**Background**

A rental firm hires out handling cells to car-body and appliance plants. Its units are moved several times a year, run by operators who don't know them, and driven hard. It needs a floor-mounted six-axis industrial robot arm that lifts large sheet panels, with their gripper, onto fixtures. It wants 400 a year.

**Goals**

- Carry 280 kg, gripper included, with the centre of gravity up to 250 mm ahead of the tool face and 200 mm off its axis.
- Reach 3,103 mm from the swivel axis to the wrist centre.
- Axis speeds, from the floor to the tool: 110, 105, 100, 125, 125 and 205°/s, in short strokes.
- Face any direction in the cell, with no dead sector.
- Return to a taught point within ±0.5 mm.
- After a full-speed run into the end of travel of the swivel, shoulder or elbow, need only cheap parts, renewed on site.
- Let any motor come off on site without opening the joint's bearings.

**Constraints**

- Mass up to 2,000 kg; lifted by a truck with adjustable tines, 80 × 40 mm.
- The firm's floor plates have M20 threads at (±335, ±275) and (±275, ±335) mm from the swivel axis.
- Tool face to ISO 9409-1-160-11-M12. The gripper needs 24 V, six signals and air at 6 bar.
- The firm's cabinet gives 400 V on six servo channels: three of 26 A (55 A for seconds) and three of 8 A (18 A for seconds), and 90 V DC for brakes.
- Dusty halls, 0 to 45 °C; IP54, and IP65 at the wrist.
- Works cost of the arm, without cabinet: 45,000 euros.
- The maker machines, cuts, bends, welds, prints and paints in house. Its suppliers cast, forge, mould, extrude, harden and grind, and sell drives and electronics.

---

**The moment at the elbow**

I start with the forearm held level, because that load sizes most of the arm. I allow 1,705 mm from elbow to wrist centre and 270 mm on to the tool face. With the load 250 mm ahead and 200 mm off axis, its centre is hypot(520, 200) = 557 mm from the wrist centre. The load then gives 280 × 9.81 × 2.26 = 6.2 kN·m at the elbow. I estimate 2.4 kN·m more for wrist and forearm, so 8.6 kN·m in all.

The plain layout puts a drive at the elbow. A reducer and motor for this moment weigh about 128 kg, and the shoulder would carry the whole chain. The weight hanging on the elbow is about 663 kg, which at full lean gives 663 × 9.81 × 1.02 = 6.6 kN·m. The lower arm adds 0.8, the forearm's 8.6 and the elbow drive 1.3: about 17 kN·m. A 26 A motor gives 53 N·m at stall. Through 225:1 at 80 % that is 9.5 kN·m, so this layout fails.

Instead I put both drives on the shoulder axis, face to face. One turns the lower arm. The other turns a crank of 405 mm, and a rod parallel to the arm joins the crank to an equal tail behind the elbow. The shoulder now sees about 7.4 kN·m and the crank 8.6, each under the 9 kN·m at which I rate the drive, the crank only just. Two equal motors, reducers and mounting plates do both jobs. A spring or gas balancer would lower the first figure, but the motor already holds it, so the cost target rules the balancer out.

The arm is 1,050 mm long, its axis stands 370 mm ahead of the swivel, and the forearm's centre line lies 200 mm above the elbow. At 76° of lean with the forearm 10° down, the reach is 370 + 1,019 + 1,714 = 3,103 mm.

The linkage costs most at that stretch. Crank and rod then stand so flat that the standing rod force is 8.6 / (0.405 × cos 66°) = 52 kN, and 121 kN at the drive's 20 kN·m peak. The rod's weakest section is its head, with 13 mm of iron each side of an 80 mm bearing bore, 78 mm wide: 121,000 / 2,030 = 60 MPa. The crank is worse. I estimate 235 MPa there at peak. Plain ductile iron yields at about 320, a margin of 1.36, where a casting that holds up a load should have at least 1.5. A crash is worse: the steel cup that ends the crank's travel folds at 130 kN, 235 mm from the axis, and these 30.6 kN·m bring 235 × 30.6 / 20 = 360 MPa, which would bend a crank of plain iron. With a fifth in hand for the guesses, the yield must be at least 1.2 × 360 = 432 MPa. So the crank is of austempered ductile iron, GJS-800-10, which yields at 500. That leaves a margin of 500 / 235 = 2.1 at peak and 500 / 360 = 1.39 in a crash, and saves the weight and the room behind the arm that a thicker lever would take. The stress and the crank's fatigue life are still to be tested.

**Iron, aluminium and 400 a year**

Base, turret, lower arm, crank, rod and elbow housing are sand castings in ductile iron. All but the rod are hollow, with thick seats beside thin walls. Welded boxes would need many plates, stress relief and the same machining on every unit, while 400 a year pays for patterns. Draft is 1.5°, with 4 mm of stock on machined faces. The crank's iron is alloyed with copper and nickel, so that its thick root hardens through, and is austempered before it is machined, since it grows a little in the bath. Beyond the elbow every kilogram counts at up to 1.9 m, so the forearm's extension tube, wrist body and tilting housing are A356. Their M12 screws bear on hardened washers where the head would sit on aluminium.

Two shoulder reducers alone would each hold their link from one side. A thin bearing of 200 × 250 mm therefore ties the arm's foot to the crank in the middle. Greased taper roller pairs, set with ground shims, carry the elbow and both rod ends, since play there shows at the tool.

**Three shafts through one forearm**

Three wrist motors of 12 kg at the wrist would add about 0.7 kN·m to the crank, taking it to 9.3, over its rating. So they sit behind the elbow and help to balance. They drive three shafts, one inside another: a 62 mm tube for roll, a 48 mm tube for bend and a 25 mm bar for twist.

Roll has gears of 25:75 and a 50:1 reducer, 150 in all. Bend has 40:60, a mitre pair, 64:96 and 66:1, which makes 148.5. Twist ends in 41:1, which makes 92.25. Bend needs about 1.6 kN·m including the hand. The 16 N·m motor gives 16 × 148.5 = 2.4 kN·m before losses, so the train needs 67 % efficiency. Roll needs the same with the hand bent square. Twist needs 280 × 9.81 × 0.2 = 0.55 kN·m and is rated 0.95.

Each shaft is located at the wrist and floats at the motors, so that a warm forearm doesn't shift the mitre gears. The spur gears are case-hardened, with their flanks ground outside. The maker buys motors, cycloidal reducers, mitre gears, bearings and seals.

**More than a full turn at the floor**

The swivel turns ±185°. An upright motor drives 22:90 teeth and a hollow 44:1 reducer, 180:1 in all, and leaves a pipe of 90 mm bore for the cables. Between base and mast 1,195 mm of harness takes the twist: 185 / 1.195 = 155° a metre, on cables rated for 180.

A fixed dog and lug can't allow more than a turn. Here a dog on the base pushes a block along a 60 mm bar under the turret, until it meets a steel tube on either side. With about 5,600 kg·m² at full reach, a crash brings ½ × 5,600 × 1.92² = 10.3 kJ. The tube should fold at about 180 kN over 74 mm, 13 kJ. Shoulder and crank bring about 3.1 kJ and fold smaller steel cups, 130 kN over 40 mm. Polyurethane buffers in the arm's back meet the crank and the elbow's tail where those two axes limit each other.

**Building it and getting back in**

Reducer and centre gear go into the base, then the turret goes on with its stops, pipe and motor. Arm and crank, already joined, are lowered between the cheeks. Each shoulder reducer, 390 mm across, passes in through a 396 mm bore. The forearm is built aside and hung on the elbow shaft, the rod is pinned, and the finished wrist slides over the shafts. The harness follows. It ends at sockets on a steel box behind the base.

Every motor is held by four screws, and every pinion is smaller than its motor's pilot, so both draw out together. Cable and air for the gripper run to the elbow and on in a hose over the forearm, held clear by a boom.

**Check**

- Payload: not shown yet. In standing torque, 8.6 of 9 kN·m at the crank and 1.6 of 1.7 at bend rest on estimates, so weights, losses and the motors' torque at 45 °C must be worked out before release. Strength at peak is to be tested, with an estimated 235 of 500 MPa in the crank.
- Reach: met, 3,103 mm.
- Speeds: to be tested under load. The first three axes need at most 105 / 6 × 225 = 3,940 rpm of the motor's 4,000, and the wrist about 3,150 rpm. Lifting at full speed takes 8.6 × 1.75 / 0.8 = 19 kW from a 5.5 kW motor, so it is short-stroke duty only. At 3,940 rpm its back voltage is 53 / 26 / √3 × 412 = 485 V, over the supply's 400: its maker must confirm the torque there, or the motor must change.
- No dead sector: met, ±185°. The harness's life at 155° of twist a metre is to be tested, since that is high for cables this thick.
- ±0.5 mm: to be tested.
- Crash parts: missed on paper if the drive still pushes at its peak. That adds 20 / 0.235 × 0.04 = 3.4 kJ to the 3.1, over a cup's 5.2, so longer cups or a sure cut-off are needed. Until a cup is spent, the crank stays straight at an estimated 360 of 500 MPa; folding forces and this stress to be tested.
- Motor removal: missed at shoulder and crank, where the bearings stay shut but the work isn't safe yet. The joint must be propped first, because the brake leaves with the motor. A forgotten prop would drop the arm on the fitter, so shoulder and crank each need a lock to the turret, worked out for their standing torque, without which the motor's screws can't be reached. It must hold at any angle, since a dead motor can't drive the joint to a set one. For the wrist motors, the load is set down and the hand left hanging. The bend motor's pinion slides out through the twist gear's teeth, so the twist axis is first jogged to line them up.
- Mass: met. Nominal 1,600 kg; my sum of the links is nearer 1,750 of the 2,000 allowed, to be weighed.
- Tines: met, 104 × 60 mm clear beside the screw heads.
- Floor plate (eight holes on its threads), tool face (11 M12 on 160 mm), gripper supply (24 V, six signals, 8 mm air hose) and cabinet (26 and 8 A motors, 90 V brakes): met.
- Sealing: missed at the connector box, which is open to the hall through base and cable pipe; a plate with cable glands must close its mouth. Other seals and temperature: to be tested.
- Cost: not costed; quotes and shop hours must be summed against 45,000 euros. The missing balancer, the paired shoulder drives and the castings serve it.

Some weak spots remain. The stretch of harness from the mast to the cheek beside the crank motor is only 119 mm long, and must be dressed by hand to an even curve, whose radius is still to be checked against the cable's limit. The taper bearings have no grease outlet, so spent grease leaves under their seals. The twist shaft runs at about 2,100 rpm against a critical speed that I estimate at 3,600, or 2,800 while a wrist bearing is still in its play.

The model that follows still lacks the locks on shoulder and crank, the gland plate, and the longer cups or sure cut-off, and no arm should be released without them.

design.py (build123d, millimetres) builds the pieces and their assembly, and ends with product, the parts list, where each made piece names the folder of its shop programs. Its other words: bodies: what moves as one, the first standing still; joins: how the copies of a body hold; joints: a tree, each at 0 in the pose drawn; stops: copies that meet at the end of a range; loops: pins that close a linkage; couples: gears, screws, belts and cables; followers: pushed along until they touch; order: each copy with the way it comes from, and how far; show: about six seconds of the product at work; stands: false if it is held, hung or bolted down; mounted: what a wall, door or bench holds; pushed: stays until it is moved on; yearly: how many are made in a year; spec: the ratings, loads, sizes and flows of such a product; drives: what moves each axis; tools: tool points with their payload; harnesses: wires and cables with their ends, holds and runs, cut to length. Part 1 of 5:

FILE: design.py
"""Six-axis heavy handling robot with a rear link rod: 280 kg payload, 3103 mm reach."""

import functools
import math
from collections import defaultdict, namedtuple
from contextlib import contextmanager

from build123d import *


# ---------------------------------------------------------------- axes and pose
SHOULDER_OUT, SHOULDER_UP = 370, 950
ARM_LENGTH = 1050  # lower arm and link rod alike
CRANK_LENGTH = 405  # crank and elbow tail alike
FOREARM_UP, FOREARM_LENGTH = 200, 1705
FLANGE_OUT = 270  # wrist centre to tool face
PAYLOAD = 280  # kg
ROD_Y = -50  # the rod's plane
SWIVEL, LEAN, PITCH = -27, 10, 7  # turret from the base's centre line, arm forward, forearm up
ROLL, BEND = -40, -50  # wrist angles

# ---------------------------------------------------------------- foundry and fits
STOCK = 4  # machining allowance
DRAFT = math.tan(math.radians(1.5))
LEAD_IN = 0.8
SLIP = 0.04  # comes off a spigot or shaft that slides home
TIGHT = 0.012  # goes on a bearing's seat: k5
SNUG = 0.02  # comes off the bore that a bearing is pressed into: N7
WARM = 0.06  # comes off an aluminium bore whose bearing must stay tight at 70 C: R7
SLIDE = 0.02  # comes off a ground seat that slides into a ring or a bored hub: g5
SHIM = 1  # ground shims, picked at assembly, set each pair of taper bearings
EASY = 0.16  # comes off a large pilot: e7
DOWEL_D, DOWEL_SLOT = 10, 12  # where a pilot or a first dowel locates a piece, the dowel that clocks it stands in a slot so long
DIAMOND_PIN, DIAMOND_LAND = 24, 2  # or it is a pin of this length, whose head bears on two lands
DIAMOND_GRIP = 0.02  # goes on its shank: p6
THREAD_PITCH = {3: 0.5, 4: 0.7, 5: 0.8, 6: 1, 8: 1.25, 10: 1.5, 12: 1.75, 16: 2, 20: 2.5}
TAP_DRILL = {3: 2.5, 4: 3.3, 5: 4.2, 6: 5, 8: 6.8, 10: 8.5, 12: 10.2, 16: 14, 20: 17.5}
CLINCH_NUT = {4: (5.4, 7.9, 2), 6: (8.7, 11, 4)}  # shank, body and height
CLEARANCE = {3: 3.4, 4: 4.5, 5: 5.5, 6: 6.6, 8: 9, 10: 11, 12: 13.5, 16: 17.5, 20: 24}

# ---------------------------------------------------------------- servo motors
Motor = namedtuple("Motor", "square corner flange length cap pilot circle screw shaft reach key end_screw plug")
MAIN_MOTOR = Motor(174, 44, 18, 225, 30, 114.3, 200, 12, 35, 79, (10, 3), 12, 46)
WRIST_MOTOR = Motor(130, 25, 12, 205, 22, 110, 145, 8, 24, 50, (8, 3), 8, 28)
MOTOR_SPIGOT = 5
ENCODER_D, ENCODER_HIGH = 86, 24

# ---------------------------------------------------------------- cycloidal reducers
# Heights run from the case's seat toward the side that its screws come from.
Reducer = namedtuple("Reducer", "rim flange pilot circle screws screw")
SWIVEL_UNIT = Reducer(510, 40, 440, 475, 24, 12)
SHOULDER_UNIT = Reducer(390, 32, 336, 364, 24, 12)
ROLL_UNIT = Reducer(270, 22, 216, 246, 12, 10)
BEND_UNIT = Reducer(238, 14, 202, 222, 16, 8)
TWIST_UNIT = Reducer(190, 16, 154, 174, 12, 8)
Carrier = namedtuple("Carrier", "d face circle screw")
SWIVEL_CARRIER = Carrier(432, 70, 360, 16)
SHOULDER_CARRIER = Carrier(310, 65, 264, 12)
ROLL_CARRIER = Carrier(204, 50, 180, 12)
BEND_CARRIER = Carrier(160, -70, 124, 10)
TWIST_CARRIER = Carrier(130, 45, 80, 10)
RATIO = {"swivel": 44, "shoulder": 225, "roll": 50, "bend": 66, "twist": 41}

# ---------------------------------------------------------------- base
PLINTH, PLINTH_HIGH, BASE_WALL = 760, 110, 16
DRUM_R, DRUM_TOP = 278, 403
SWIVEL_SEAT = 345
TUNNEL_END, TUNNEL_WIDE, TUNNEL_HIGH = 470, 410, 280
BEAM_TOP, PILLAR_FRONT, PILLAR_OUT = 304, 336, 226
ANCHORS = [(sx * a, sy * b) for a, b in ((335, 275), (275, 335)) for sx in (1, -1) for sy in (1, -1)]
BASE_EARTH = (-150, 90)  # on a lug in the mouth
PANEL_SCREWS = [(y, z) for y in (-190, 190) for z in (40, 140, 240)]
SWIVEL_BODY, DRAIN_Z, DRAIN_LONG = 424, 250, 90  # the swivel reducer's foot drains through the base's wall

# ---------------------------------------------------------------- turret
TABLE_R, TABLE_UNDER, TABLE_EDGE = 305, 408, 455
TUB_R, TUB_FLOOR, TURRET_WALL = 235, 470, 20
CHEEK_R, CHEEK_IN, CHEEK_OUT = 245, 222, 300
CHEEK_BORE = 396  # the reducer passes through
PLATE_D, PLATE_THICK, PLATE_CIRCLE, PLATE_BOSS = 466, 28, 430, 14
SWIVEL_CENTRES, SWIVEL_BEARING, SWIVEL_MOTOR_Z = 168, 57, 580  # the motor's distance, direction and height
PIPE_D, PIPE_BORE, PIPE_FLANGE, PIPE_CIRCLE = 100, 90, 138, 120
CABLE_OVAL, OVAL_THREADS, OVAL_SCREWS = (-107, 646), (-106, 590), [(-8, 0), (8, 0)]
POCKET_X, POCKET_Y, POCKET_Z = (-338, 63), 308, 513
POCKET_WIDE, POCKET_HIGH, POCKET_LONG, POCKET_WALL, POCKET_CORNER = 140, 80, 140, 10, 15  # one fork passes through both pockets of a side
POCKET_SCREWS = [(-36, 0), (36, 0)]
MAST_AT, MAST_TURN, MAST_FEET = (-82, 146, 508), 14, [(-33, -44), (-33, 40)]
FLOOR_CLIP, FLOOR_CLIP_Z = (-132, 8), 484
GUARD_FEET, GUARD_Z = [(-64, -128), (64, -128)], 560

# ---------------------------------------------------------------- lower arm, crank and rod
FOOT_FACE, FOOT_DRUM_R, FOOT_FLOOR = 212, 182, 100
ARM_WALL = 12
# Along the arm; front, back, near side, far side, corner radius.
ARM_ROWS = [(-20, -135, 85, -160, 25, 26), (110, -176, 85, -186, 28, 26), (220, -185, 85, -186, 34, 26), (320, -185, 85, -158, 85, 26), (440, -186, 85, -175, 168, 26),
            (560, -186, 84, -175, 175, 26), (680, -182, 84, -175, 175, 26), (860, -132, 82, -175, 175, 26), (1050, -84, 80, -175, 175, 26)]
EAR_R, EAR_IN, EAR_OUT = 92, 128, 200
TIE_Y = 45  # the bearing between arm foot and crank starts here
ARM_STOPS, CRANK_STOPS = (-75, 76), (-134, 90)  # travel of axes 2 and 3
LINK_TRAVEL = (-58, 66)  # lean and pitch together: axes 2 and 3 limit each other; 66 gives the full reach
# Hollows in the arm's back, as belts: for the folded crank, and for the elbow's tail at full reach
CRANK_HOLLOW = [(36, 120, 20), (120, 120, 20), (120, 359, 20), (26, 265, 20)]
TAIL_HOLLOW = [(125, 580, 30), (125, 850, 30), (65, 850, 30), (65, 640, 30)]
EAR_SLOT = [(-30, ARM_LENGTH, 130), (110, 830, 40), (130, ARM_LENGTH + 100, 40)]  # the elbow housing swings in it
ROOF_THICK, ROOF_FILLET = 18, 20  # a roof under the slot closes the arm's box and ties the ears together
ROOF_WINDOW_AT = 94  # down the roof's slope: the long core is held through it
WINDOW_R, WINDOW_STRAIGHT = 36, 56  # the harness crosses the arm through two windows
ROD_GROOVE, ROD_ROOM = 86, 30  # at full reach the rod lies in the arm's foot: floor and half width
LUG_R, LUG_IN, LUG_OUT = 60, 38, 80  # from the rod's plane
LEVER_HOLLOW = [(250, -66, 18), (284, -66, 18), (284, -4, 18), (200, 90, 10), (186, 22, -46)]  # the crank's lever is a closed box
LEVER_HOLLOW_Z, LEVER_HOLLOW_HIGH = -62, 48
LEVER_CORE_HOLES = [(250, 26, 18, 44), (266, -56, 20, -60)]  # place, radius and how high each rises
ROD_WIDE, ROD_THICK, EYE_R, EYE_HALF, HEAD_HALF = 82, 46, 53, 35, 39  # the lower eye holds the pin, the head two bearings
PIN_FLAT, HUB_SCREW_Y = 1.5, 92  # a set screw keeps each pin from creeping round
ELBOW_CAP_D, ELBOW_CAP_CIRCLE, CRANK_CAP_D, CRANK_CAP_CIRCLE = 164, 146, 112, 96

# ---------------------------------------------------------------- stops
# Each is met a little beyond the controller's limit. In a crash a soft steel tube folds up at a steady force, and is then renewed.
STOP_BEYOND = 2
# Axes 2 and 3 bring 3.1 kJ at the most: lugs on the arm's foot and on the crank meet cups on both sides of an abutment inside each cheek.
CUP_D, CUP_WALL, CUP_HIGH, CUP_FLOOR = 38, 4, 66, 6  # 130 kN over 40 mm: 5.2 kJ
STOP_AT, STOP_SPREAD, STOP_R, STOP_Y, STOP_CLEAR_R, ABUTMENT_R = -97, 22, 235, 192, 197, 330
ABUTMENT_IN = STOP_Y - CUP_D / 2 - 2
STOP_LANES = {-1: ABUTMENT_IN, 1: 132}  # the inner edges of the arm's lugs and of the crank's
STOP_LUG_R = 270
STOP_LUG = [(160, -10), (STOP_LUG_R, -10), (STOP_LUG_R - 2, 30, 12), (150, 100)]  # along its face, and behind it
# Between axes 2 and 3: buffers in the arm's hollows meet the folded crank and the stretched tail; each as y and width.
FOLD_BUFFERS, STRETCH_BUFFERS = [(-100, 40), (20, 80)], [(-86, 80), (-4, 80)]
BUFFER_LONG, BUFFER_HIGH, BUFFER_PLATE, BUFFER_BACKING, BUFFER_SCREWS = 70, 58, 8, 26, [(-20, 0), (20, 0)]
BUFFERS = {40: "Stop buffer", 80: "Wide stop buffer"}  # by width: 1.1 and 2.2 kJ
# Axis 1 brings 10.3 kJ, and turns more than once round: a dog on the base pushes a block along a bar under the turret's nose, up to a tube.
SWIVEL_TRAVEL = 185
DOG_AT, DOG_R, DOG_TOP = 360, 28, 338
BAR_D, BAR_Z, BAR_EARS, BAR_EAR_R = 60, 388, (246, 276), 46
BAR_HOLE, BAR_PLAY = BAR_D + 0.5, 0.06
BLOCK_WIDE, BLOCK_LONG, BLOCK_LOW, STRIKER_THICK = 90, 90, -80, 40
BLOCK_BUSH = (BAR_D, 65, 40)  # PTFE-lined, one in each end of the block
CRUSH_D, CRUSH_WALL, CRUSH_LONG = 82.5, 4, 103  # 180 kN over 74 mm: 13 kJ
CUSHION, CUSHION_LONG = 3, 10  # a flanged bush in each end centres the tube on the bar, and quiets the block
BLOCK_SLIDE = BAR_EARS[0] - CRUSH_LONG - 2 * CUSHION - BLOCK_LONG / 2

# ---------------------------------------------------------------- forearm
FOREARM_WALL, HOUSING_WALL = 14, 9  # the aluminium tube and the iron elbow housing
# Along the forearm from the elbow; radius, and how far the belly hangs below a round tube.
FOREARM_ROWS = [(-810, 83, 2), (-560, 84, 2), (-380, 87, 2), (-280, 90, 3), (-200, 93, 11), (-140, 96, 40), (-90, 99, 85), (-40, 102, 130), (20, 106, 148), (80, 109, 120), (138, 111, 40)]
HUB_R, HUB_HALF = 88, 122
TAIL_NEAR, TAIL_FAR = -116, 18
BULGE_R, BULGE_FACE = 149, -870
TUBE_R, TUBE_LENGTH, TUBE_FLANGE_R, TUBE_FLANGE, TUBE_CIRCLE, TUBE_SPIGOT = 86, 455, 143, 22, 256, 200
GEARCASE_FACE, MOTOR_PLATE_THICK = 150, 22
WRIST_CENTRES = 100
WRIST_MOTOR_ANGLES = {"roll": 90, "bend": 200, "twist": -20}  # round the forearm, seen from behind
TOP_PADS = [(-645, 298, 70), (-465, 302, 32), (-298, 306, 32), (-40, 328, 32), (20, 326, 32)]  # along, height, length
SIDE_PAD, SIDE_PAD_Y, SIDE_PAD_SCREWS = (-38, 178), 116, [(-26, 0), (26, 0)]
BOOM_PAD, BOOM_PAD_UP = -178, 96  # on the extension tube
LIFTING_BOSS, LIFTING_BOSS_UP = -280, 104

# ---------------------------------------------------------------- wrist
CROSS_X = 200  # wrist centre to the cross shafts
CROSS_R, NECK_R, WRIST_BACK, WRIST_FLANGE = 69, 77, 330, 20
FORK_IN, FORK_FLOOR, FORK_OUT, FORK_BOSS = 100, 120, 173, 85
FORK_R, FORK_TAIL_R, FORK_RIM, COVER_THICK = 143, 103, 17, 6
CARTRIDGE_D, CARTRIDGE_FLANGE, CARTRIDGE_CIRCLE = 100, 134, 118
NOSE_FACE, TRUNNION_FACE = 190, 93
TOOL_D, TOOL_PILOT, TOOL_CIRCLE = 200, 100, 160  # ISO 9409-1-160-11-M12

# ---------------------------------------------------------------- bearings and seals: bore, outside, width
ELBOW_BEARING, ROD_BEARING, TIE_BEARING = (70, 125, 26.25), (45, 80, 26), (200, 250, 24)
ROLL_BEARING, BEND_BEARING, TWIST_BEARING = (60, 95, 18), (45, 75, 16), (20, 42, 12)
CROSS_BEARING, NOSE_BEARING, TRUNNION_BEARING = (25, 52, 15), (35, 72, 17), (95, 120, 13)
NECK_BEARING = (45, 100, 25)  # it holds the bend shaft right behind its mitre gear, which passes through its seat in the wrist's neck
NEEDLE_BEARING, THRUST_BEARING = (20, 32, 16), (20, 32, 7)  # they carry the twist shaft's mitre gear inside the bend shaft
STEADY_BEARING = (25, 32, 4)  # it carries the middle of the twist shaft in the bend shaft, and lifts its first critical speed over its fastest
ELBOW_SEAL, ROD_SEAL, ROLL_SEAL, TRUNNION_SEAL = (90, 110, 12), (55, 80, 8), (60, 80, 8), (95, 120, 12)
PIPE_SEAL, SLEEVE_SEAL = (100, 125, 12), (100, 2)
SEALING_CAP, SEALING_CAP_AT = (47, 7), 37.5  # it shuts the anvil's way through the twist reducer's carrier, under the tool flange
ROLL_BEARING_X = 14  # its front face, behind the elbow axis
NOSE_BEARING_X = 100  # its inner face, ahead of the wrist centre
NEEDLE_AT, THRUST_AT, BEND_BEARING_AT = 63, 140, 138  # their front faces, behind the cross shafts
FLOAT = 2  # each shaft is located at one end; the outer ring at the other slides in an H7 bore, so far off its floor
CIRCLIPS, CIRCLIP_PLAY = {52: (55, 2), 75: (78, 2.5)}, 0.15  # DIN 472: groove and thickness
WASHER = (13, 24, 2.5)  # ISO 7089 M12, 300 HV: under the heads that bear on aluminium
TOOTHED = 0.7  # the washer that bites into the metal under each earth lug
ELBOW_CONE_Y, CRANK_CONE_Y, EYE_SHOULDER, TAIL_LUG = 160, 50, 4, 76  # where the taper bearings and the tail's lugs bear

# ---------------------------------------------------------------- gears
Teeth = namedtuple("Teeth", "module count start stop")
BACKLASH, GEAR_GRADE = 0.02, 5  # modules off each gear's teeth; the flanks are ground after hardening, to this grade of ISO 1328
CENTRE_TEETH, SWIVEL_PINION_TEETH = Teeth(3, 90, 0, 30), Teeth(3, 22, -163, -130)
ROLL_TEETH, BEND_TEETH, TWIST_TEETH = Teeth(2, 75, 90, 106), Teeth(2, 60, 110, 126), Teeth(2, 60, 130, 146)
ROLL_PINION_TEETH, BEND_PINION_TEETH, TWIST_PINION_TEETH = Teeth(2, 25, -83, -65), Teeth(2, 40, -63, -45), Teeth(2, 40, -43, -25)
CHEEK_PINION_TEETH, CHEEK_WHEEL_TEETH = Teeth(2.5, 64, 149, 167), Teeth(2.5, 96, 150, 166)
Mitre = namedtuple("Mitre", "count face hub")
MITRE_MODULE, MITRE_FRONT, MITRE_BACK = 3, 24, 62  # the hub's ends lie so far from where the axes cross
LARGE_MITRE, SMALL_MITRE = Mitre(30, 16, 66), Mitre(20, 12, 31)
KEY_WIDE, KEY_LONG, KEY_SUNK, KEY_ROOM = 6, 20, 3.5, 2.8  # DIN 6885 A 6 x 6 x 20
STUB_D, STUB_IN, STUB_OUT, HUB_SEAT, HUB_END = 20, MITRE_FRONT + 1, 157, 128, 158  # along a cross shaft
INNER_KEY, OUTER_KEY = (43.5, 32), (142.5, 25)  # middle and length of the two keys in each stub
CENTRE_GEAR_Z, CENTRE_GEAR_CIRCLE = 73, 134
PULLER_CIRCLE = 70  # two M8 threads through the web draw each cheek gear off its stub

# From start along the axis: the outside and the bore as (diameter, up to here).
Turned = namedtuple("Turned", "start outside bore", defaults=((),))
EDGE = 0.6  # chamfer on every turned edge
CABLE_PIPE = Turned(-243, [(PIPE_D - SLIP, 0), (PIPE_FLANGE, 8)], [(PIPE_BORE, 8)])
CENTRE_GEAR = Turned(0, [(276, 30)], [(116, 30)])
SWIVEL_PINION = Turned(-163, [(72, -130), (56, -7)], [(44, -80), (35, -7)])
ROLL_PINION = Turned(-83, [(54, -65), (42, -7)], [(32, -51), (24, -7)])
BEND_PINION = Turned(-63, [(84, -45), (42, -7)], [(32, -51), (24, -7)])
TWIST_PINION = Turned(-51, [(42, -43), (84, -25), (42, -7)], [(24, -7)])
ROLL_GEAR = Turned(32, [(72, 37), (90, 90), (154, 106)], [(60, 64 - FLOAT), (BEND_BEARING[1], 106)])
BEND_GEAR = Turned(80, [(56, 83), (68, 110), (124, 126)], [(45, 110), (53, 126)])
TWIST_GEAR = Turned(112, [(40, 130), (124, 146), (31, 152)], [(20, 152)])
CHEEK_PINION = Turned(HUB_SEAT, [(33, 137), (50, 149), (165, 167)], [(STUB_D, HUB_END), (32, 167)])
CHEEK_WHEEL = Turned(HUB_SEAT, [(33, 137), (50, 150), (245, 166)], [(STUB_D, HUB_END), (32, 166)])
LARGE_WASHER, SMALL_WASHER = Turned(0, [(42, 6)], [(13, 6)]), Turned(0, [(30, 4)], [(9, 4)])
CROSS_SHAFT = Turned(STUB_IN, [(STUB_D + TIGHT, 62.5), (25 + TIGHT, 77), (30, 113), (25 + TIGHT, 127.5), (STUB_D + TIGHT, STUB_OUT)])
CARTRIDGE = Turned(59, [(TRUNNION_BEARING[0] - SLIDE, 96), (CARTRIDGE_D - SLIP, FORK_FLOOR), (CARTRIDGE_FLANGE, 135)], [(46, MITRE_BACK), (CROSS_BEARING[1], 135)])
BEND_SPACER = Turned(MITRE_BACK + NECK_BEARING[2], [(53, BEND_BEARING_AT)], [(45.2, BEND_BEARING_AT)])
TWIST_SPACER = Turned(NEEDLE_AT + NEEDLE_BEARING[2], [(25, THRUST_AT)], [(20.1, THRUST_AT)])
ELBOW_SEAT, CRANK_PIN_SEAT = 75, 48  # the bearings' seats pass clear through these bores
ELBOW_SHAFT = Turned(-184, [(70 + TIGHT, 0.2 - HUB_HALF), (ELBOW_SEAT - SLIDE, HUB_HALF - 0.2), (70 + TIGHT, 184)])
ELBOW_SPACER = Turned(HUB_HALF, [(90, 152), (86, ELBOW_CONE_Y)], [(70.1, ELBOW_CONE_Y)])
ELBOW_CAP = Turned(ELBOW_CONE_Y + ELBOW_BEARING[2] + SHIM, [(125 - EASY, EAR_OUT), (ELBOW_CAP_D, EAR_OUT + 8)], [(112, EAR_OUT - 2)])
CRANK_PIN = Turned(-75, [(45 + TIGHT, 0.2 - EYE_HALF), (CRANK_PIN_SEAT - SLIDE, EYE_HALF - 0.2), (45 + TIGHT, 75)])
CRANK_SPACER = Turned(EYE_HALF, [(55, CRANK_CONE_Y)], [(45.1, CRANK_CONE_Y)])
CRANK_CAP = Turned(CRANK_CONE_Y + ROD_BEARING[2] + SHIM, [(80 - EASY, LUG_OUT), (CRANK_CAP_D, LUG_OUT + 7)])
ROD_PIN_END = 71
ROD_PIN = Turned(-TAIL_LUG - 3, [(40, -TAIL_LUG + 1), (55 - 0.03, -EYE_SHOULDER - ROD_BEARING[2]), (45 + TIGHT, 29), (45 - SLIDE, ROD_PIN_END)])
ROD_SLEEVE = Turned(EYE_SHOULDER + ROD_BEARING[2], [(55 - 0.03, TAIL_LUG), (88, TAIL_LUG + 8)], [(45.02, ROD_PIN_END + SHIM), (17.5, TAIL_LUG + 8)])
SLEEVE_CIRCLE = 72
TOOL_FLANGE = Turned(-39, [(144, -28), (TOOL_D, 0)], [(TWIST_CARRIER.d, -35), (40, -8), (TOOL_PILOT, 0)])
# The three long shafts, measured from the elbow: straightened, and ground or honed from end to end where one runs in another. Each is located at the wrist, and floats at the motors.
APEX, STEADY_AT = CROSS_X - FOREARM_LENGTH, -326
ROLL_SHAFT = Turned(-1280, [(60 + TIGHT, -1240), (62, -4), (60 + TIGHT, 61)], [(50, 61)])
BEND_SHAFT = Turned(APEX + 36, [(45, APEX + MITRE_BACK), (45 + TIGHT, APEX + BEND_BEARING_AT + BEND_BEARING[2]), (48, BEND_GEAR.start - BEND_BEARING[2]), (45 + TIGHT, 109)],
                    [(THRUST_BEARING[1] - SNUG, APEX + THRUST_AT + THRUST_BEARING[2]), (30, STEADY_AT - 10), (STEADY_BEARING[1], 109)])
TWIST_SHAFT = Turned(APEX + STUB_IN, [(STUB_D - SLIDE / 2, APEX + THRUST_AT + THRUST_BEARING[2]), (STEADY_BEARING[0] - SLIDE, TWIST_GEAR.start), (STUB_D + TIGHT, 163)])
SHAFT_LEAD = (0.45, 2)  # the cone that is ground on each end: how deep and how long
STEADY_SEAT = Turned(STEADY_AT - 4, [(STEADY_BEARING[0] + TIGHT, STEADY_AT + STEADY_BEARING[2]), (26, STEADY_AT + 14)])  # on the twist shaft, with its collar

# ---------------------------------------------------------------- sheet metal
# Legs: the corners of the sheet's one face, seen along the bends; the metal lies to their left.
Sheet = namedtuple("Sheet", "thick radius legs start stop")
BOX_BACK, BOX_HALF, BOX_LOW, BOX_HIGH = 610, 172, 44, 258
GASKET, GASKET_GAP, FRAME_THICK, RIM_THICK, RIM_WIDE = 3, 2, 6, 5, 20  # the welded box is sealed to the base and to its lid
BOX_FRONT = TUNNEL_END + GASKET_GAP + FRAME_THICK
CONNECTOR_PANEL = Sheet(3, 3, [(BOX_FRONT, -BOX_HALF), (BOX_BACK, -BOX_HALF), (BOX_BACK, BOX_HALF), (BOX_FRONT, BOX_HALF)], BOX_LOW, BOX_HIGH)
LID_SCREWS = [(x, y) for x in (BOX_FRONT + 11, BOX_BACK - 11) for y in (-159, -53, 53, 159)]
TOOL_SOCKET, AIR_INLET, BATTERY_AT = (76, 125), (136, 125), (104, 200)  # on the panel
Housing = namedtuple("Housing", "at holes window")  # a heavy-duty bulkhead housing: its place, the pitch of its screws, and its cut-out's length
SOCKETS = {"Power socket": Housing((-64, 136), 130, 112),  # size 24 B
           "Wrist socket": Housing((-132, 150), 103, 86), "Signal socket": Housing((4, 150), 103, 86)}  # size 16 B
OVER_LEVERS = 58  # the width of a size B housing
EARTH_BAR, EARTH_BAR_SCREWS, EARTH_WAYS = (520, -84), [(0, -54), (0, 54)], [9 * k - 40.5 for k in range(10)]
BATTERY_SCREWS = [(x, y) for x in (-47, 47) for y in (-30, 30)]
BOARD_AT, BOARD_SIZE, BOARD_THICK, BOARD_UP = (544, 80), (90, 140), 1.6, 10
BOARD_HOLES = [(x, y) for x in (-39, 39) for y in (-64, 0, 64)]
TONGUE_END, BASE_CLIP = 365, (385, -12)
CABLE_GUARD = Sheet(6, 10, [(-195, 852), (-195, GUARD_Z), (-114, GUARD_Z)], -92, 84)
MAST_WALL, MAST_CORNER = 5, 16  # the wall's place on its seat, and the corners cut back where the harness passes
CABLE_MAST = Sheet(6, 10, [(-49, 0), (MAST_WALL, 0), (MAST_WALL, 172)], -73, 60)
CABLE_BRACKET = Sheet(2, 2, [(32, 42), (0, 42), (0, -9)], -15, 15)  # its tongue stands before a cheek's oval
TOOL_BRACKET = Sheet(4, 4, [(-80, SIDE_PAD_Y), (16, SIDE_PAD_Y), (16, 260)], 160, 250)
TOOL_OUTLET, AIR_OUTLET = (148, 226), (148, 190)
BOOM_ANGLE, BOOM_LONG, BOOM_D, BOOM_WALL, BOOM_TAB = 22, 265, 28, 2.5, 38
BOOM_SLEEVE = (34, 3, 70)  # diameter, wall and length
HOSE_D, HOLDER_UP, HOLDER_TURN, HOLDER_SCREWS = 48, 55, 30, [(0, -40), (0, 40)]
CLIP_SIZES = {"Guide clip": 56, "Large clip": 46, "Tub clip": 42, "Middle clip": 26}


# ================================================================ sketches and solids that many pieces use
def polar(radius, degrees):
    return radius * math.cos(math.radians(degrees)), radius * math.sin(math.radians(degrees))


def ring(circle, count, start=0):
    """Evenly spaced points on a bolt circle."""
    return [polar(circle / 2, start + 360 * k / count) for k in range(count)]


def top(z, x=0, y=0, way=1):
    """A face that looks up (or down)."""
    return Plane((x, y, z), (1, 0, 0), (0, 0, way))


def side(y, x=0, z=0, way=0):
    """A face that looks sideways, away from the middle plane unless told otherwise."""
    return Plane((x, y, z), (1, 0, 0), (0, way or math.copysign(1, y), 0))


def end(x, way, y=0, z=0):
    """A face that looks backward (1) or forward (-1)."""
    return Plane((x, y, z), (0, way, 0), (way, 0, 0))


def rim(r, degrees, y, x=0, z=0):
    """A face that looks outward from an axis along y; the angle runs from the back over the top."""
    out, high = polar(1, degrees)
    return Plane((x + r * out, y, z + r * high), (0, 1, 0), (out, 0, high))


def outline(corners):
    """A polygon whose corners (x, y) or (x, y, radius) are rounded."""
    with BuildSketch() as sketch:
        with BuildLine():
            Polyline(*[corner[:2] for corner in corners], close=True)
        make_face()
        for x, y, radius in (corner for corner in corners if len(corner) > 2):
            fillet(sketch.vertices().sort_by_distance((x, y, 0))[0], radius)
    return sketch.face()


def tangents(wheels):
    """For each wheel (x, y, r) of a belt, the directions in which the belt comes onto it and leaves it."""
    leave = [math.degrees(math.atan2(b[1] - a[1], b[0] - a[0]) - math.acos((a[2] - b[2]) / math.dist(a[:2], b[:2]))) for a, b in zip(wheels, wheels[1:] + wheels[:1])]
    return [(on, on + (off - on) % 360 - 360 * (wheel[2] < 0)) for wheel, on, off in zip(wheels, leave[-1:] + leave, leave)]


def belt(wheels, inset=0):
    """The outline of a belt laid anticlockwise round wheels (x, y, r); a negative r is a hollow."""
    wheels = [(x, y, r - inset) for x, y, r in wheels]
    arcs = [[Vector(x, y) + polar(r, angle) for angle in (on, (on + off) / 2, off)] for (x, y, r), (on, off) in zip(wheels, tangents(wheels))]
    with BuildSketch() as sketch:
        with BuildLine():
            for arc, following in zip(arcs, arcs[1:] + arcs[:1]):
                ThreePointArc(*arc)
                Line(arc[2], following[0])
        make_face()
    return sketch.face()


def grown(wheels, by):
    return [(x, y, r + by) for x, y, r in wheels]


def oblong(x0, x1, y0, y1, r):
    """The four wheels of a rectangle with round corners."""
    return [(x0 + r, y0 + r, r), (x1 - r, y0 + r, r), (x1 - r, y1 - r, r), (x0 + r, y1 - r, r)]


def slab(wheels, plane, start, stop, edge=0, draft=DRAFT):
    """A belt outline drawn out from start to stop, drafted away from its plane, its far edges rounded."""
    levels = sorted({start, stop} | ({0} if start * stop < 0 and draft else set()))
    with BuildPart() as part:
        if draft:
            loft([plane.offset(level) * belt(wheels, abs(level) * draft) for level in levels], ruled=True)
        else:
            extrude(plane.offset(start) * belt(wheels), stop - start, dir=plane.z_dir)
        if edge:
            ends = part.faces().filter_by(plane).sort_by(Axis(plane.origin, plane.z_dir))
            fillet([e for face, level in zip(ends, (-levels[0], levels[-1])) if level > 0 for e in face.edges()], edge)
    return part.part


def spun(corners, plane=Plane.XY):
    """A profile (radius, height) revolved about the plane's normal."""
    with BuildPart() as part:
        revolve(plane.location * (Plane.XZ * outline(corners)), Axis(plane.origin, plane.z_dir))
    return part.part


def rod(plane, d, start, stop, bore=0):
    """A cylinder or tube along the plane's normal."""
    return spun([(bore / 2, start), (d / 2, start), (d / 2, stop), (bore / 2, stop)], plane)


def boss(plane, d, deep, edge=2):
    """A drafted round boss whose crown lies on the plane."""
    return spun([(0, -deep), (d / 2 + 2 * DRAFT * deep, -deep), (d / 2, 0, edge), (0, 0)], plane)


def even(rows, count):
    """Rows at even steps, on curves that pass through the given ones and never overshoot them."""
    rates = [[(v - u) / (b[0] - a[0]) for u, v in zip(a, b)] for a, b in zip(rows, rows[1:])]
    slopes = [rates[0], *([2 * p * q / (p + q) if p * q > 0 else 0 for p, q in zip(a, b)] for a, b in zip(rates, rates[1:])), rates[-1]]
    for i in range(count):
        along = rows[0][0] + (rows[-1][0] - rows[0][0]) * i / (count - 1)
        k = max(n for n in range(len(rows) - 1) if rows[n][0] <= along)
        h = rows[k + 1][0] - rows[k][0]
        t = (along - rows[k][0]) / h
        yield [(1 + 2 * t) * (1 - t) ** 2 * a + t * (1 - t) ** 2 * h * p + t * t * (3 - 2 * t) * b + t * t * (t - 1) * h * q for a, b, p, q in zip(rows[k], rows[k + 1], slopes[k], slopes[k + 1])]


def is_sharp(solid, edge):
    """Whether the two faces along an edge meet at more than a draft angle."""
    a, b = (face.normal_at(edge @ 0.5) for face in solid.faces() if edge in face.edges())
    return a.get_angle(b) > 20


def flowing(sections):
    with BuildPart() as part:
        loft(sections)
    return part.part


# ================================================================ machined features
# Each lies on a plane whose normal points out of the metal; over is how much metal may stand above that plane.
class Facing(namedtuple("Facing", "name on d inner over", defaults=(0, STOCK + 1))):
    """A round face, or a ring."""

    def solids(self):
        return [rod(self.on, self.d, 0, self.over, max(self.inner - 12, 0))]


class Pad(namedtuple("Pad", "name on wide high over", defaults=(STOCK + 1,))):
    """A flat face within a rectangle."""
    corner = 12

    def solids(self):
        return [slab(oblong(-self.wide / 2, self.wide / 2, -self.high / 2, self.high / 2, self.corner), self.on, 0, self.over, draft=0)]


class Bore(namedtuple("Bore", "name on d depth cored lead", defaults=(0, LEAD_IN))):
    """A seat with a lead-in, opened out from a cored hole."""

    def solids(self):
        r = self.d / 2
        mouth = [(r, -self.lead), (r + self.lead, 0)] if self.lead else [(r, 0)]
        return [spun([(0, -self.depth), (r, -self.depth), *mouth, (0, 0)], self.on)]


class Spigot(namedtuple("Spigot", "name on d high shoulder lead", defaults=(LEAD_IN,))):
    """A pilot whose end lies on the plane, with its shoulder faced out to a diameter."""

    def solids(self):
        r = self.d / 2
        nose = [(r - self.lead, 0), (r, -self.lead)] if self.lead else [(r, 0)]
        return [spun([(r, -self.high), (self.shoulder / 2, -self.high), (self.shoulder / 2, 0), *nose], self.on)]


class BackFace(namedtuple("BackFace", "name on d inner under")):
    """The far side of a flange, faced from its rim with a disc cutter."""

    def solids(self):
        return [rod(self.on, self.d + 4, -self.under, 0, self.inner)]


class Keyway(namedtuple("Keyway", "name on long wide depth", defaults=(KEY_LONG, KEY_WIDE, KEY_SUNK))):
    def solids(self):
        with BuildSketch() as slot:
            SlotOverall(self.long, self.wide)
        return [Solid.extrude(self.on.offset(1) * slot.face(), self.on.z_dir * (-self.depth - 1))]


class DowelSlot(Keyway):
    """Its flanks fit the dowel; its ends stand clear."""


class Drilled(namedtuple("Drilled", "name on points d depth spot over", defaults=(0, 0))):
    """Plain holes, with a spot face or counterbore down to the plane."""
    point = 0.18

    def solids(self):
        head = [(self.spot / 2, 0), (self.spot / 2, self.over), (0, self.over)] if self.spot else [(0, 0)]
        hole = spun([(0, -self.depth - self.point * self.d), (self.d / 2, -self.depth), (self.d / 2, 0), *head])
        return [self.on.location * Pos(*point) * hole for point in self.points]


class Reamed(Drilled):
    """Dowel holes, H7; the drill runs a little further."""

    def solids(self):
        r, core = self.d / 2, self.d / 2 - 0.15
        hole = spun([(0, -self.depth - 1 - 0.36 * core), (core, -self.depth - 1), (core, -self.depth), (r, -self.depth), (r, 0), (0, 0)])
        return [self.on.location * Pos(*point) * hole for point in self.points]


class JigReamed(Drilled):
    """Pin holes, H7, reamed down to the point of a 118 degree drill."""
    point = 0.29


class Tapped(namedtuple("Tapped", "name on points d depth through", defaults=(0,))):
    """Coarse threads; the tap drill runs three pitches further, or through to the depth given."""

    @property
    def drilled(self):
        return self.through or self.depth + 3 * THREAD_PITCH[self.d]

    def solids(self):
        core = TAP_DRILL[self.d] / 2
        hole = spun([(0, -self.drilled - 0.36 * core), (core, -self.drilled), (core, -self.depth), (self.d / 2, -self.depth), (self.d / 2, 0), (0, 0)])
        return [self.on.location * Pos(*point) * hole for point in self.points]


def machine(features):
    """Takes the features out of the part being built."""
    add([solid for feature in features for solid in feature.solids()], mode=Mode.SUBTRACT)


def nipple_thread(inlet, through):
    return Tapped("Grease inlet", inlet, [(0, 0)], 6, 8, through)


def plug_thread(outlet, through, tapped=13):
    return Tapped("Grease outlet", outlet, [(0, 0)], 10, tapped, through)


def grease_ports(inlet, outlet, through, tapped=13):
    return [nipple_thread(inlet, through), plug_thread(outlet, through, tapped)]


def mastering_hole(face):
    """One lies on each side of every axis. At the axis's zero the two stand parallel, and a two-pin gauge goes in."""
    return JigReamed("Mastering hole", face, [(0, 0)], 6, 8)


def dowel_slot(name, face, at, deep, toward=(0, 0)):
    """It points toward the pilot or the dowel that locates the piece, so that their distance may stray."""
    middle = face.from_local_coords(at)
    return DowelSlot(name, Plane(middle, face.from_local_coords(toward) - middle, face.z_dir), DOWEL_SLOT, DOWEL_D + SLIDE, deep)


def sleeve_bore(name, face, deep):
    """The bore of a flanged sleeve, with a recess for the O-ring under its flange."""
    d, cord = SLEEVE_SEAL
    return [Bore("Seal recess", face, d + 2.6 * cord, 0.8 * cord, d - 2 * STOCK, 0), Bore(name, face.offset(-0.8 * cord), d, deep, d - 2 * STOCK, 0.4)]


def case_ring(unit):
    return ring(unit.circle, unit.screws, 180 / unit.screws)


def motor_ring(motor):
    return ring(motor.circle, 4, 45)


# ================================================================ bolt patterns and the faces that links share
TABLE_SCREWS = [polar(SWIVEL_CARRIER.circle / 2, SWIVEL_BEARING + 48 + 24 * k) for k in range(12)]  # none under the motor
TABLE_DOWEL = [polar(SWIVEL_CARRIER.circle / 2, SWIVEL_BEARING + 132)]
LIFTING_EYE = polar(274, 8)
PLATE_SCREWS, PLATE_DOWELS = ring(PLATE_CIRCLE, 12, 15), ring(PLATE_CIRCLE, 2)
SHOULDER_SCREWS = ring(SHOULDER_CARRIER.circle, 22, 90)
# Grease for axes 2 and 3 goes in beside the motor, through plate and carrier, which a dowel lines up; it crosses the whole reducer, and leaves behind it by the foot's plug
SHOULDER_PORT, SHOULDER_DOWEL, PORT_SEAL = (105, 0), [(-105, 0)], (8, 2)
TUBE_SCREWS, TUBE_DOWEL = ring(TUBE_CIRCLE, 12, 15), [(0, TUBE_CIRCLE / 2)]
WRIST_SCREWS = [polar(ROLL_CARRIER.circle / 2, way * (90 + 16 * k)) for way in (1, -1) for k in range(-2, 3)]  # clear of the neck
WRIST_DOWEL = [(ROLL_CARRIER.circle / 2, 0)]
TILT_SCREWS, TOOL_SCREWS, TOOL_DOWEL = ring(BEND_CARRIER.circle, 12, 15), ring(TWIST_CARRIER.circle, 12, 15), [(54, 0)]
GEARCASE = [(0, 132, 42), (-44, 130, 42), (-134, 6, 42), (-134, -76, 42), (0, -80, 42), (134, -76, 42), (134, 6, 42), (44, 130, 42)]  # seen from behind, about the forearm's axis
GEARCASE_SCREWS = [(way * y, z) for way in (1, -1) for y, z in ((76, 112), (104, 50), (165, -34), (94, -107), (18, -100))]
GEARCASE_DOWELS = [(-86, 80), (86, 80)]
FORK = [(0, 0, FORK_R), (CROSS_X, 0, FORK_TAIL_R)]
COVER_SCREWS = [*(polar(FORK_R - 9, angle) for angle in range(90, 271, 30)), *((CROSS_X + x, y) for x, y in (polar(FORK_TAIL_R - 9, angle) for angle in range(-72, 73, 48))),
                *((x, way * z) for way in (1, -1) for x, z in ((76, 121), (152, 106)))]
SWIVEL_MOTOR_SEAT = Plane((*polar(SWIVEL_CENTRES, SWIVEL_BEARING), SWIVEL_MOTOR_Z), (*polar(1, SWIVEL_BEARING), 0), (0, 0, 1))
MAST_SEAT = Plane(MAST_AT, (*polar(1, MAST_TURN), 0), (0, 0, 1))
TUB_BOSSES = [*(Plane(MAST_SEAT.from_local_coords(at)) for at in MAST_FEET), top(FLOOR_CLIP_Z, *FLOOR_CLIP)]


def shoulder_face(y):
    return side(y, -SHOULDER_OUT, SHOULDER_UP)


def forearm_face(x, way=1):
    return end(x, way, 0, FOREARM_UP)


# ================================================================ base
@functools.cache
def base_skin():
    half, tunnel = PLINTH / 2, TUNNEL_WIDE / 2
    with BuildPart() as skin:
        add(slab(oblong(-half, half, -half, half, 45), top(-STOCK), 0, PLINTH_HIGH + STOCK, edge=12))
        add(spun([(0, 60), (345, 60), (DRUM_R + 4, 270, 120), (DRUM_R, DRUM_TOP + STOCK), (0, DRUM_TOP + STOCK)]))
        add(slab(oblong(100, TUNNEL_END + 60, -tunnel - 6, tunnel + 6, 20), top(-STOCK), 0, TUNNEL_HIGH + STOCK, edge=10))
        split(bisect_by=end(TUNNEL_END + STOCK, -1))
        with PolarLocations(0, 4, 45):  # a rib to each corner
            add(slab(oblong(200, 500, -16, 16, 12), top(90), 0, 200) & spun([(0, 80), (490, 80), (270, 265), (0, 265)]))
        roof = top(TUNNEL_HIGH - 12)  # the stop dog of axis 1 stands on a beam across it
        add(slab(oblong(DOG_AT - 70, DOG_AT + 60, 6 - tunnel, tunnel - 6, 16), roof, 0, BEAM_TOP - 6 - roof.origin.Z, edge=6))
        for way in (1, -1):  # the beam ends in a hollow pillar on each side
            add(slab(oblong(PILLAR_FRONT - 8, TUNNEL_END - 2, *sorted((way * 142, way * (PILLAR_OUT + 8))), 20), top(-STOCK), 0, BEAM_TOP + STOCK, edge=6))
        add(slab([(DOG_AT, 0, DOG_R + 2), (DRUM_R + 6, 0, 22)], roof, 0, DOG_TOP - roof.origin.Z, edge=4))
    return skin.part


@functools.cache
def base_room():
    """Open to the floor, the reducer and the connector box."""
    half, tunnel, flange = PLINTH / 2 - BASE_WALL - 4, TUNNEL_WIDE / 2, SWIVEL_UNIT.rim / 2
    with BuildPart() as room:
        add(slab(oblong(-half, half, -half, half, 30), top(-60), 0, PLINTH_HIGH - BASE_WALL + 60, edge=8))
        for x, y in ANCHORS:
            add(rod(top(0, x, y), 60, -70, PLINTH_HIGH), mode=Mode.SUBTRACT)
        add(spun([(0, 50), (330, 50), (DRUM_R - 10, 262, 30), (SWIVEL_UNIT.pilot / 2 - STOCK, 312), (SWIVEL_UNIT.pilot / 2 - STOCK, SWIVEL_SEAT + STOCK),
                  (flange, SWIVEL_SEAT + STOCK), (flange, DRUM_TOP + STOCK), (flange - 5, DRUM_TOP + 60), (0, DRUM_TOP + 60)]))
        add(slab(oblong(-tunnel + BASE_WALL, tunnel - BASE_WALL, 22, TUNNEL_HIGH - BASE_WALL, 20), Plane.YZ, 150, TUNNEL_END - 24, draft=0))
        add(slab(oblong(PILLAR_FRONT + BASE_WALL, TUNNEL_END - 28, 26, TUNNEL_HIGH - BASE_WALL - 4, 16), Plane.XZ, BASE_WALL - PILLAR_OUT, PILLAR_OUT - BASE_WALL, edge=8, draft=0))
        add(slab(oblong(-tunnel + 36, tunnel - 36, 28, TUNNEL_HIGH - 30, 20), Plane.YZ, TUNNEL_END - 30, TUNNEL_END + 70, draft=0))
        add(slab([(0, 0, 13), (-45, 0, 20)], end(TUNNEL_END, 1, *BASE_EARTH), -24, STOCK, draft=0), mode=Mode.SUBTRACT)
    return room.part

def base_cuts():
    mouth = end(TUNNEL_END, 1)
    return [Pad("Sole", top(0, (TUNNEL_END - PLINTH / 2) / 2, way=-1), TUNNEL_END + PLINTH / 2 + 50, PLINTH + 20, STOCK + 1),
            Facing("Collar", top(DRUM_TOP), 2 * DRUM_R + 6, SWIVEL_UNIT.rim - 4),
            Bore("Reducer well", top(DRUM_TOP), SWIVEL_UNIT.rim + 6, DRUM_TOP - SWIVEL_SEAT, SWIVEL_UNIT.pilot - 2 * STOCK),
            Bore("Reducer pilot", top(SWIVEL_SEAT), SWIVEL_UNIT.pilot, 42, SWIVEL_UNIT.pilot - 2 * STOCK),
            Tapped("Reducer screws", top(SWIVEL_SEAT), case_ring(SWIVEL_UNIT), SWIVEL_UNIT.screw, 24),
            *[Facing("Washer seat", top(PLINTH_HIGH - 2, x, y), 44, 0, 3) for x, y in ANCHORS], Drilled("Anchor holes", top(PLINTH_HIGH - 2), ANCHORS, CLEARANCE[20], PLINTH_HIGH),
            Pad("Mouth", end(TUNNEL_END, 1, 0, TUNNEL_HIGH / 2), TUNNEL_WIDE + 30, TUNNEL_HIGH + 20), Tapped("Panel and earth screws", mouth, [*PANEL_SCREWS, BASE_EARTH], 6, 14),
            Tapped("Option threads", top(BEAM_TOP), [(x, way * (PILLAR_OUT - 22)) for x in (385, 425) for way in (1, -1)], 8, 16), Tapped("Option thread in the drum", side(-DRUM_R - 3, 0, 320), [(0, 0)], 16, 20),
            Drilled("Grease pipe way", side(DRUM_R + 16, 0, DRAIN_Z), [(0, 0)], 17.5, 30), mastering_hole(side(DRUM_R + 0.5, 0, DRUM_TOP - 15))]


def make_base():
    with BuildPart() as base:
        add(base_skin())
        add(base_room(), mode=Mode.SUBTRACT)
        machine(base_cuts())
    return base.part


# ================================================================ turret
def turret_profile(y, inset=0):
    """The side view at y: belly, tail, the hollow behind the cheek, and the shoulder ring."""
    belly = 440 + abs(y) * 0.19
    wheels = [(-400, belly + 90, 90), (330, 440, 36), (330, 535, 36), (180, 836, -246), (-SHOULDER_OUT, SHOULDER_UP, CHEEK_R + CHEEK_OUT * DRAFT)]
    return Plane.XZ.offset(-y) * belt(wheels, inset + abs(y) * DRAFT)


def turret_plan(inset=0):
    """The view from above: two flat cheeks that close into the round tub."""
    wheels = [(-700, 60 - CHEEK_OUT, 60), (-110, 170 - CHEEK_OUT, 170), (0, 0, TUB_R), (*polar(SWIVEL_CENTRES, SWIVEL_BEARING), 144), (-40, CHEEK_OUT - 100, 100), (-700, CHEEK_OUT - 60, 60)]
    return slab(grown(wheels, -inset), Plane.XY, 380, 1300, draft=0)


def turret_half(way):
    with BuildPart() as half:
        loft([turret_profile(y) for y in sorted((0, way * (CHEEK_OUT + 10)))], ruled=True)
        add(turret_plan(), mode=Mode.INTERSECT)
        flanks = [face for face in half.faces() if abs(face.normal_at().Z) < 1e-6 and abs(face.center().Y) > 1]
        fillet([edge for face in flanks for edge in face.edges() if abs(edge.tangent_at().Z) < 0.9999], 12)
    return half.part


def stop_ear():
    """It carries the stop bar and backs the crush tube; it thickens toward the fork pad, and a web ties it to the table."""
    (inner, outer), front, heel, root = BAR_EARS, -DOG_AT - BAR_EAR_R, BAR_Z - 18, POCKET_Z - 20
    with BuildPart() as ear:
        add(slab([(-DOG_AT, BAR_Z, BAR_EAR_R), (-264, heel + 6, 6), (-274, root, 16), (front + 16, root, 16)], Plane.XZ, -POCKET_Y, -inner, draft=0))
        extrude(Plane.YZ * outline([(inner, DOG_TOP), (outer - 4, DOG_TOP), (POCKET_Y - 2, 440), (POCKET_Y - 2, POCKET_Z), (inner, POCKET_Z)]), -front, both=True, mode=Mode.INTERSECT)
        extrude(Plane.YZ.offset(-302) * outline([(40, TABLE_UNDER + 3), (164, TABLE_UNDER + 3), (212, heel + 2), (inner + 2, heel + 2), (inner + 2, root), (40, root)]), 40, dir=(1, 0, 0))
    return ear.part


@functools.cache
def turret_skin():
    with BuildPart() as skin:
        add([turret_half(-1), turret_half(1)])
        split(bisect_by=top(TABLE_EDGE - 20))
        add(spun([(0, TABLE_UNDER - STOCK), (TABLE_R, TABLE_UNDER - STOCK), (TABLE_R, TABLE_EDGE, 10), (TUB_R - 10, 496), (0, 496)]))
        for x in POCKET_X:  # pads for the fork pockets
            for way in (1, -1):
                add(slab(oblong(-83, 83, -50, 50, 14), side(way * 80, x, POCKET_Z), 0, POCKET_Y + STOCK - 80))
        for way in (1, -1):  # pads for a user's equipment
            add(slab([(0, -24, 17), (0, 24, 17)], side(way * (CHEEK_OUT - 4), -120, 765), 0, 7, edge=2))
        add([stop_ear(), stop_ear().mirror(Plane.XZ)])
        add(slab(oblong(-DOG_AT - 46, 46 - DOG_AT, BAR_Z + BLOCK_WIDE / 2 + 3, 476, 6), Plane.XZ, -BLOCK_SLIDE - 48, BLOCK_SLIDE + 48, draft=0))  # it keeps the stop block upright
    return skin.part


def tower(inset, low, high):
    """The swivel motor stands on this."""
    with BuildPart() as part:
        add(rod(SWIVEL_MOTOR_SEAT, 252 - 2 * inset, low, high))
        split(bisect_by=Plane(SWIVEL_MOTOR_SEAT.from_local_coords((inset - 92, 0, 0)), z_dir=SWIVEL_MOTOR_SEAT.x_dir))
    return part.part


def stop_seats(way):
    """The two flanks of a cheek's abutment."""
    for sense in (1, -1):
        place = rim(STOP_R, STOP_AT + sense * STOP_SPREAD, way * STOP_Y, -SHOULDER_OUT, SHOULDER_UP)
        yield Plane(place.origin, place.z_dir, place.y_dir * sense).offset(-CUP_HIGH)


def abutment(way):
    inner, spread = ABUTMENT_IN, math.radians(STOP_SPREAD)
    flank = [(r, r * math.tan(spread) - CUP_HIGH / math.cos(spread)) for r in (STOP_CLEAR_R + 6, ABUTMENT_R)]
    with BuildPart() as part:
        extrude(Plane.XZ.location * Pos(-SHOULDER_OUT, SHOULDER_UP) * Rot(0, 0, STOP_AT) * outline(flank + [(r, -half) for r, half in flank[::-1]]), CHEEK_OUT, both=True)
        add(spun([(0, inner), (STOP_R + 45, inner), (ABUTMENT_R, CHEEK_OUT - 15), (0, CHEEK_OUT - 15)], side(0, -SHOULDER_OUT, SHOULDER_UP, way)), mode=Mode.INTERSECT)
    return part.part


@functools.cache
def turret_room():
    """The room between the cheeks, with a pocket in each, and the tub."""
    with BuildPart() as pocket:
        loft([turret_profile(y, TURRET_WALL) for y in (CHEEK_IN - 5, CHEEK_OUT)], ruled=True)
        add(rod(shoulder_face(CHEEK_IN), 2 * CHEEK_R - 4, -10, 100), mode=Mode.SUBTRACT)
        split(bisect_by=top(TUB_FLOOR + 44))
        add(slab(oblong(-56, 56, -40, 40, 12), side(CHEEK_OUT, POCKET_X[0], POCKET_Z - 16), -36, 5, draft=0), mode=Mode.SUBTRACT)
    with BuildPart() as room:
        extrude(Plane.YZ * outline([(0, TUB_FLOOR + 2), (CHEEK_IN, TUB_FLOOR + 34, 20), (CHEEK_IN, 1260), (-CHEEK_IN, 1260), (-CHEEK_IN, TUB_FLOOR + 34, 20)]), 680, both=True)
        add([pocket.part, pocket.part.mirror(Plane.XZ)])
        add(turret_plan(TURRET_WALL), mode=Mode.INTERSECT)
        add(spun([(0, TUB_FLOOR), (TUB_R - 26, TUB_FLOOR, 8), (TUB_R - 26, 540), (0, 540)]))
        add(slab(oblong(-56, 56, -18, 28, 12), side(-150, POCKET_X[1], POCKET_Z), 0, 116, draft=0))  # the near fork pad is hollow
        add(rod(side(ROD_Y, -SHOULDER_OUT, SHOULDER_UP), 2 * (CRANK_LENGTH + LUG_R + 6), -LUG_OUT - 12, LUG_OUT + 12) & rod(Plane.XY, 1100, TUB_FLOOR, 520))  # the crank swings through
        add(tower(0, -120, STOCK), mode=Mode.SUBTRACT)
        add(rod(SWIVEL_MOTOR_SEAT, 244, STOCK, 120))
        add(boss(side(POCKET_Y - 46, POCKET_X[1] + POCKET_SCREWS[0][0], POCKET_Z, -1), 30, 20), mode=Mode.SUBTRACT)  # behind a fork pocket's thread
        for x, y in GUARD_FEET:
            add(boss(top(GUARD_Z + STOCK, x, y), 26, 100), mode=Mode.SUBTRACT)
        for crown in TUB_BOSSES:
            add(boss(crown.offset(STOCK), 24, crown.origin.Z - TUB_FLOOR + 10), mode=Mode.SUBTRACT)
        for way in (1, -1):
            add(abutment(way), mode=Mode.SUBTRACT)
            bore, recess = CHEEK_BORE / 2 - STOCK, PLATE_D / 2 - STOCK
            add(spun([(0, CHEEK_IN - CHEEK_OUT - 2), (bore, CHEEK_IN - CHEEK_OUT - 2), (bore, STOCK - PLATE_THICK), (recess, STOCK - PLATE_THICK), (recess, 0), (recess - 3, 30), (0, 30)], shoulder_face(way * CHEEK_OUT)))
        add(slab([(CABLE_OVAL[0] - 12, CABLE_OVAL[1], 24), (CABLE_OVAL[0] + 12, CABLE_OVAL[1], 24)], Plane.XZ, -CHEEK_OUT - 1, CHEEK_OUT + 1, draft=0))
    return room.part


@functools.cache
def turret_gear_room():
    """The grease chamber of the centre gear and its pinion."""
    with BuildPart() as room:
        add(spun([(0, 380), (TABLE_R - 17, 380), (TABLE_R - 17, 443, 6), (228, 470, 6), (228, TABLE_UNDER - STOCK), (212, TABLE_UNDER - STOCK), (212, 411), (150, 411), (150, TUB_FLOOR - 14, 6),
                  (82, TUB_FLOOR - 14), (74, TUB_FLOOR - 18), (PIPE_D / 2 - STOCK, TUB_FLOOR - 18), (PIPE_D / 2 - STOCK, TUB_FLOOR), (0, TUB_FLOOR)]))
        add(spun([(0, 390 - SWIVEL_MOTOR_Z), (39, 390 - SWIVEL_MOTOR_Z), (39, -60), (53, -40), (53, STOCK), (0, STOCK)], SWIVEL_MOTOR_SEAT))
        add(tower(18, -92, -32))
        add(rod(top(TABLE_UNDER, *LIFTING_EYE), 56, 2, 80), mode=Mode.SUBTRACT)
    return room.part


TURRET_NIPPLE = top(TUB_FLOOR, 100, -60)
BAR_FRONT, BAR_SCREWS = end(-DOG_AT - BAR_EAR_R, -1, 0, BAR_Z), [(way * sum(BAR_EARS) / 2, 0) for way in (1, -1)]
SHOULDER_ZEROS = {-1: 125, 1: 70}  # where the mastering holes of axes 2 and 3 lie


def turret_cuts():
    seat = SWIVEL_SEAT + SWIVEL_CARRIER.face
    cuts = [Facing("Underside", top(TABLE_UNDER, way=-1), 2 * TABLE_R + 4, 290),
            Bore("Carrier pilot", top(TABLE_UNDER, way=-1), SWIVEL_CARRIER.d, seat - TABLE_UNDER, 296),
            *(dowel_slot("Carrier dowel slot", top(seat, way=-1), (x, -y), 13) for x, y in TABLE_DOWEL),
            *[Facing("Screw seat", top(TUB_FLOOR - 4, x, y), 26, 0, 8) for x, y in TABLE_SCREWS],
            Drilled("Carrier screws", top(TUB_FLOOR - 4), TABLE_SCREWS, CLEARANCE[16], TUB_FLOOR - seat),
            Facing("Pipe seat", top(TUB_FLOOR - 2), PIPE_FLANGE + 4, PIPE_D - 10, 4),
            *sleeve_bore("Pipe bore", top(TUB_FLOOR - 2), 16),
            Tapped("Pipe screws", top(TUB_FLOOR - 2), ring(PIPE_CIRCLE, 4, 45), 6, 10.5, 12.2),
            Facing("Motor seat", SWIVEL_MOTOR_SEAT, 234, 100, STOCK + 1),
            Bore("Motor pilot", SWIVEL_MOTOR_SEAT, MAIN_MOTOR.pilot, MOTOR_SPIGOT + 2, 106),
            Tapped("Motor screws", SWIVEL_MOTOR_SEAT, motor_ring(MAIN_MOTOR), MAIN_MOTOR.screw, 21),
            Drilled("Lifting eye seat", top(TABLE_EDGE - 4), [LIFTING_EYE], TAP_DRILL[16], 4, 40, 40),
            Tapped("Lifting eye thread", top(TABLE_EDGE - 4), [LIFTING_EYE], 16, 24),
            nipple_thread(TURRET_NIPPLE, 18), mastering_hole(side(TABLE_R, 0, TABLE_UNDER + 16)),
            *[Facing("Boss in the tub", crown, 30) for crown in TUB_BOSSES],
            Tapped("Mast screws", MAST_SEAT, MAST_FEET, 8, 16), Tapped("Clip screw", top(FLOOR_CLIP_Z), [FLOOR_CLIP], 6, 12),
            Drilled("Stop bar screws", BAR_FRONT, BAR_SCREWS, CLEARANCE[10], BAR_EAR_R - BAR_D / 2 + 2),
            *[Facing("Guard foot", top(GUARD_Z, x, y), 32) for x, y in GUARD_FEET],
            Tapped("Guard screws", top(GUARD_Z), GUARD_FEET, 8, 16)]
    for way in (-1, 1):
        floor = shoulder_face(way * (CHEEK_OUT - PLATE_THICK))
        cuts += [Bore("Plate recess", shoulder_face(way * CHEEK_OUT), PLATE_D, PLATE_THICK, CHEEK_BORE - 2 * STOCK),
                 Bore("Reducer way", floor, CHEEK_BORE, CHEEK_OUT - PLATE_THICK - CHEEK_IN + 2, CHEEK_BORE - 2 * STOCK),
                 Tapped("Plate screws", floor, PLATE_SCREWS, 12, 24),
                 *(dowel_slot("Plate dowel slot", floor, at, 13) for at in PLATE_DOWELS),
                 *(Tapped("Cup screw", seat, [(0, 0)], 8, 16) for seat in stop_seats(way)),
                 Bore("Bar seat", side(way * CHEEK_OUT, -DOG_AT, BAR_Z), BAR_HOLE, CHEEK_OUT - BAR_EARS[0] + 1, lead=0),
                 mastering_hole(rim(CHEEK_R + 64 * DRAFT, SHOULDER_ZEROS[way], way * (CHEEK_OUT - 64), -SHOULDER_OUT, SHOULDER_UP)),
                 Tapped("Cable clamp threads", side(way * CHEEK_OUT, *OVAL_THREADS), OVAL_SCREWS, 6, 11),
                 Tapped("Equipment threads", side(way * (CHEEK_OUT + 3), -120, 765), [(0, -24), (0, 24)], 8, 10)]
        for x in POCKET_X:
            pad = side(way * POCKET_Y, x, POCKET_Z)
            cuts += [Pad("Fork pad", pad, 164, 102), Tapped("Fork pocket screws", pad, POCKET_SCREWS, 16, 28)]
    return cuts


def make_turret():
    with BuildPart() as turret:
        add(turret_skin())
        add(turret_room(), mode=Mode.SUBTRACT)
        add(turret_gear_room(), mode=Mode.SUBTRACT)
        machine(turret_cuts())
    return turret.part


# ================================================================ shoulder plate: its outer face on z = 0
PLATE_PORTS = [polar(180, angle) for angle in (22, 67, 113, 158)]
PLATE_NIPPLE = top(0, *SHOULDER_PORT)


@functools.cache
def shoulder_plate_skin():
    r, under = PLATE_D / 2 + STOCK, -PLATE_THICK - STOCK
    with BuildPart() as skin:
        add(spun([(51, under), (r, under), (r - 1, 0), (166, 0, 8), (150, PLATE_BOSS + STOCK), (53, PLATE_BOSS + STOCK)]))
        for x, y in PLATE_PORTS:
            add(boss(top(7, x, y), 26, 10))
        with PolarLocations(0, 4, 45):  # a low pad round every third screw
            add(slab(oblong(190, 229, -26, 26, 8), top(-2), 0, 5, edge=1.5))
    return skin.part
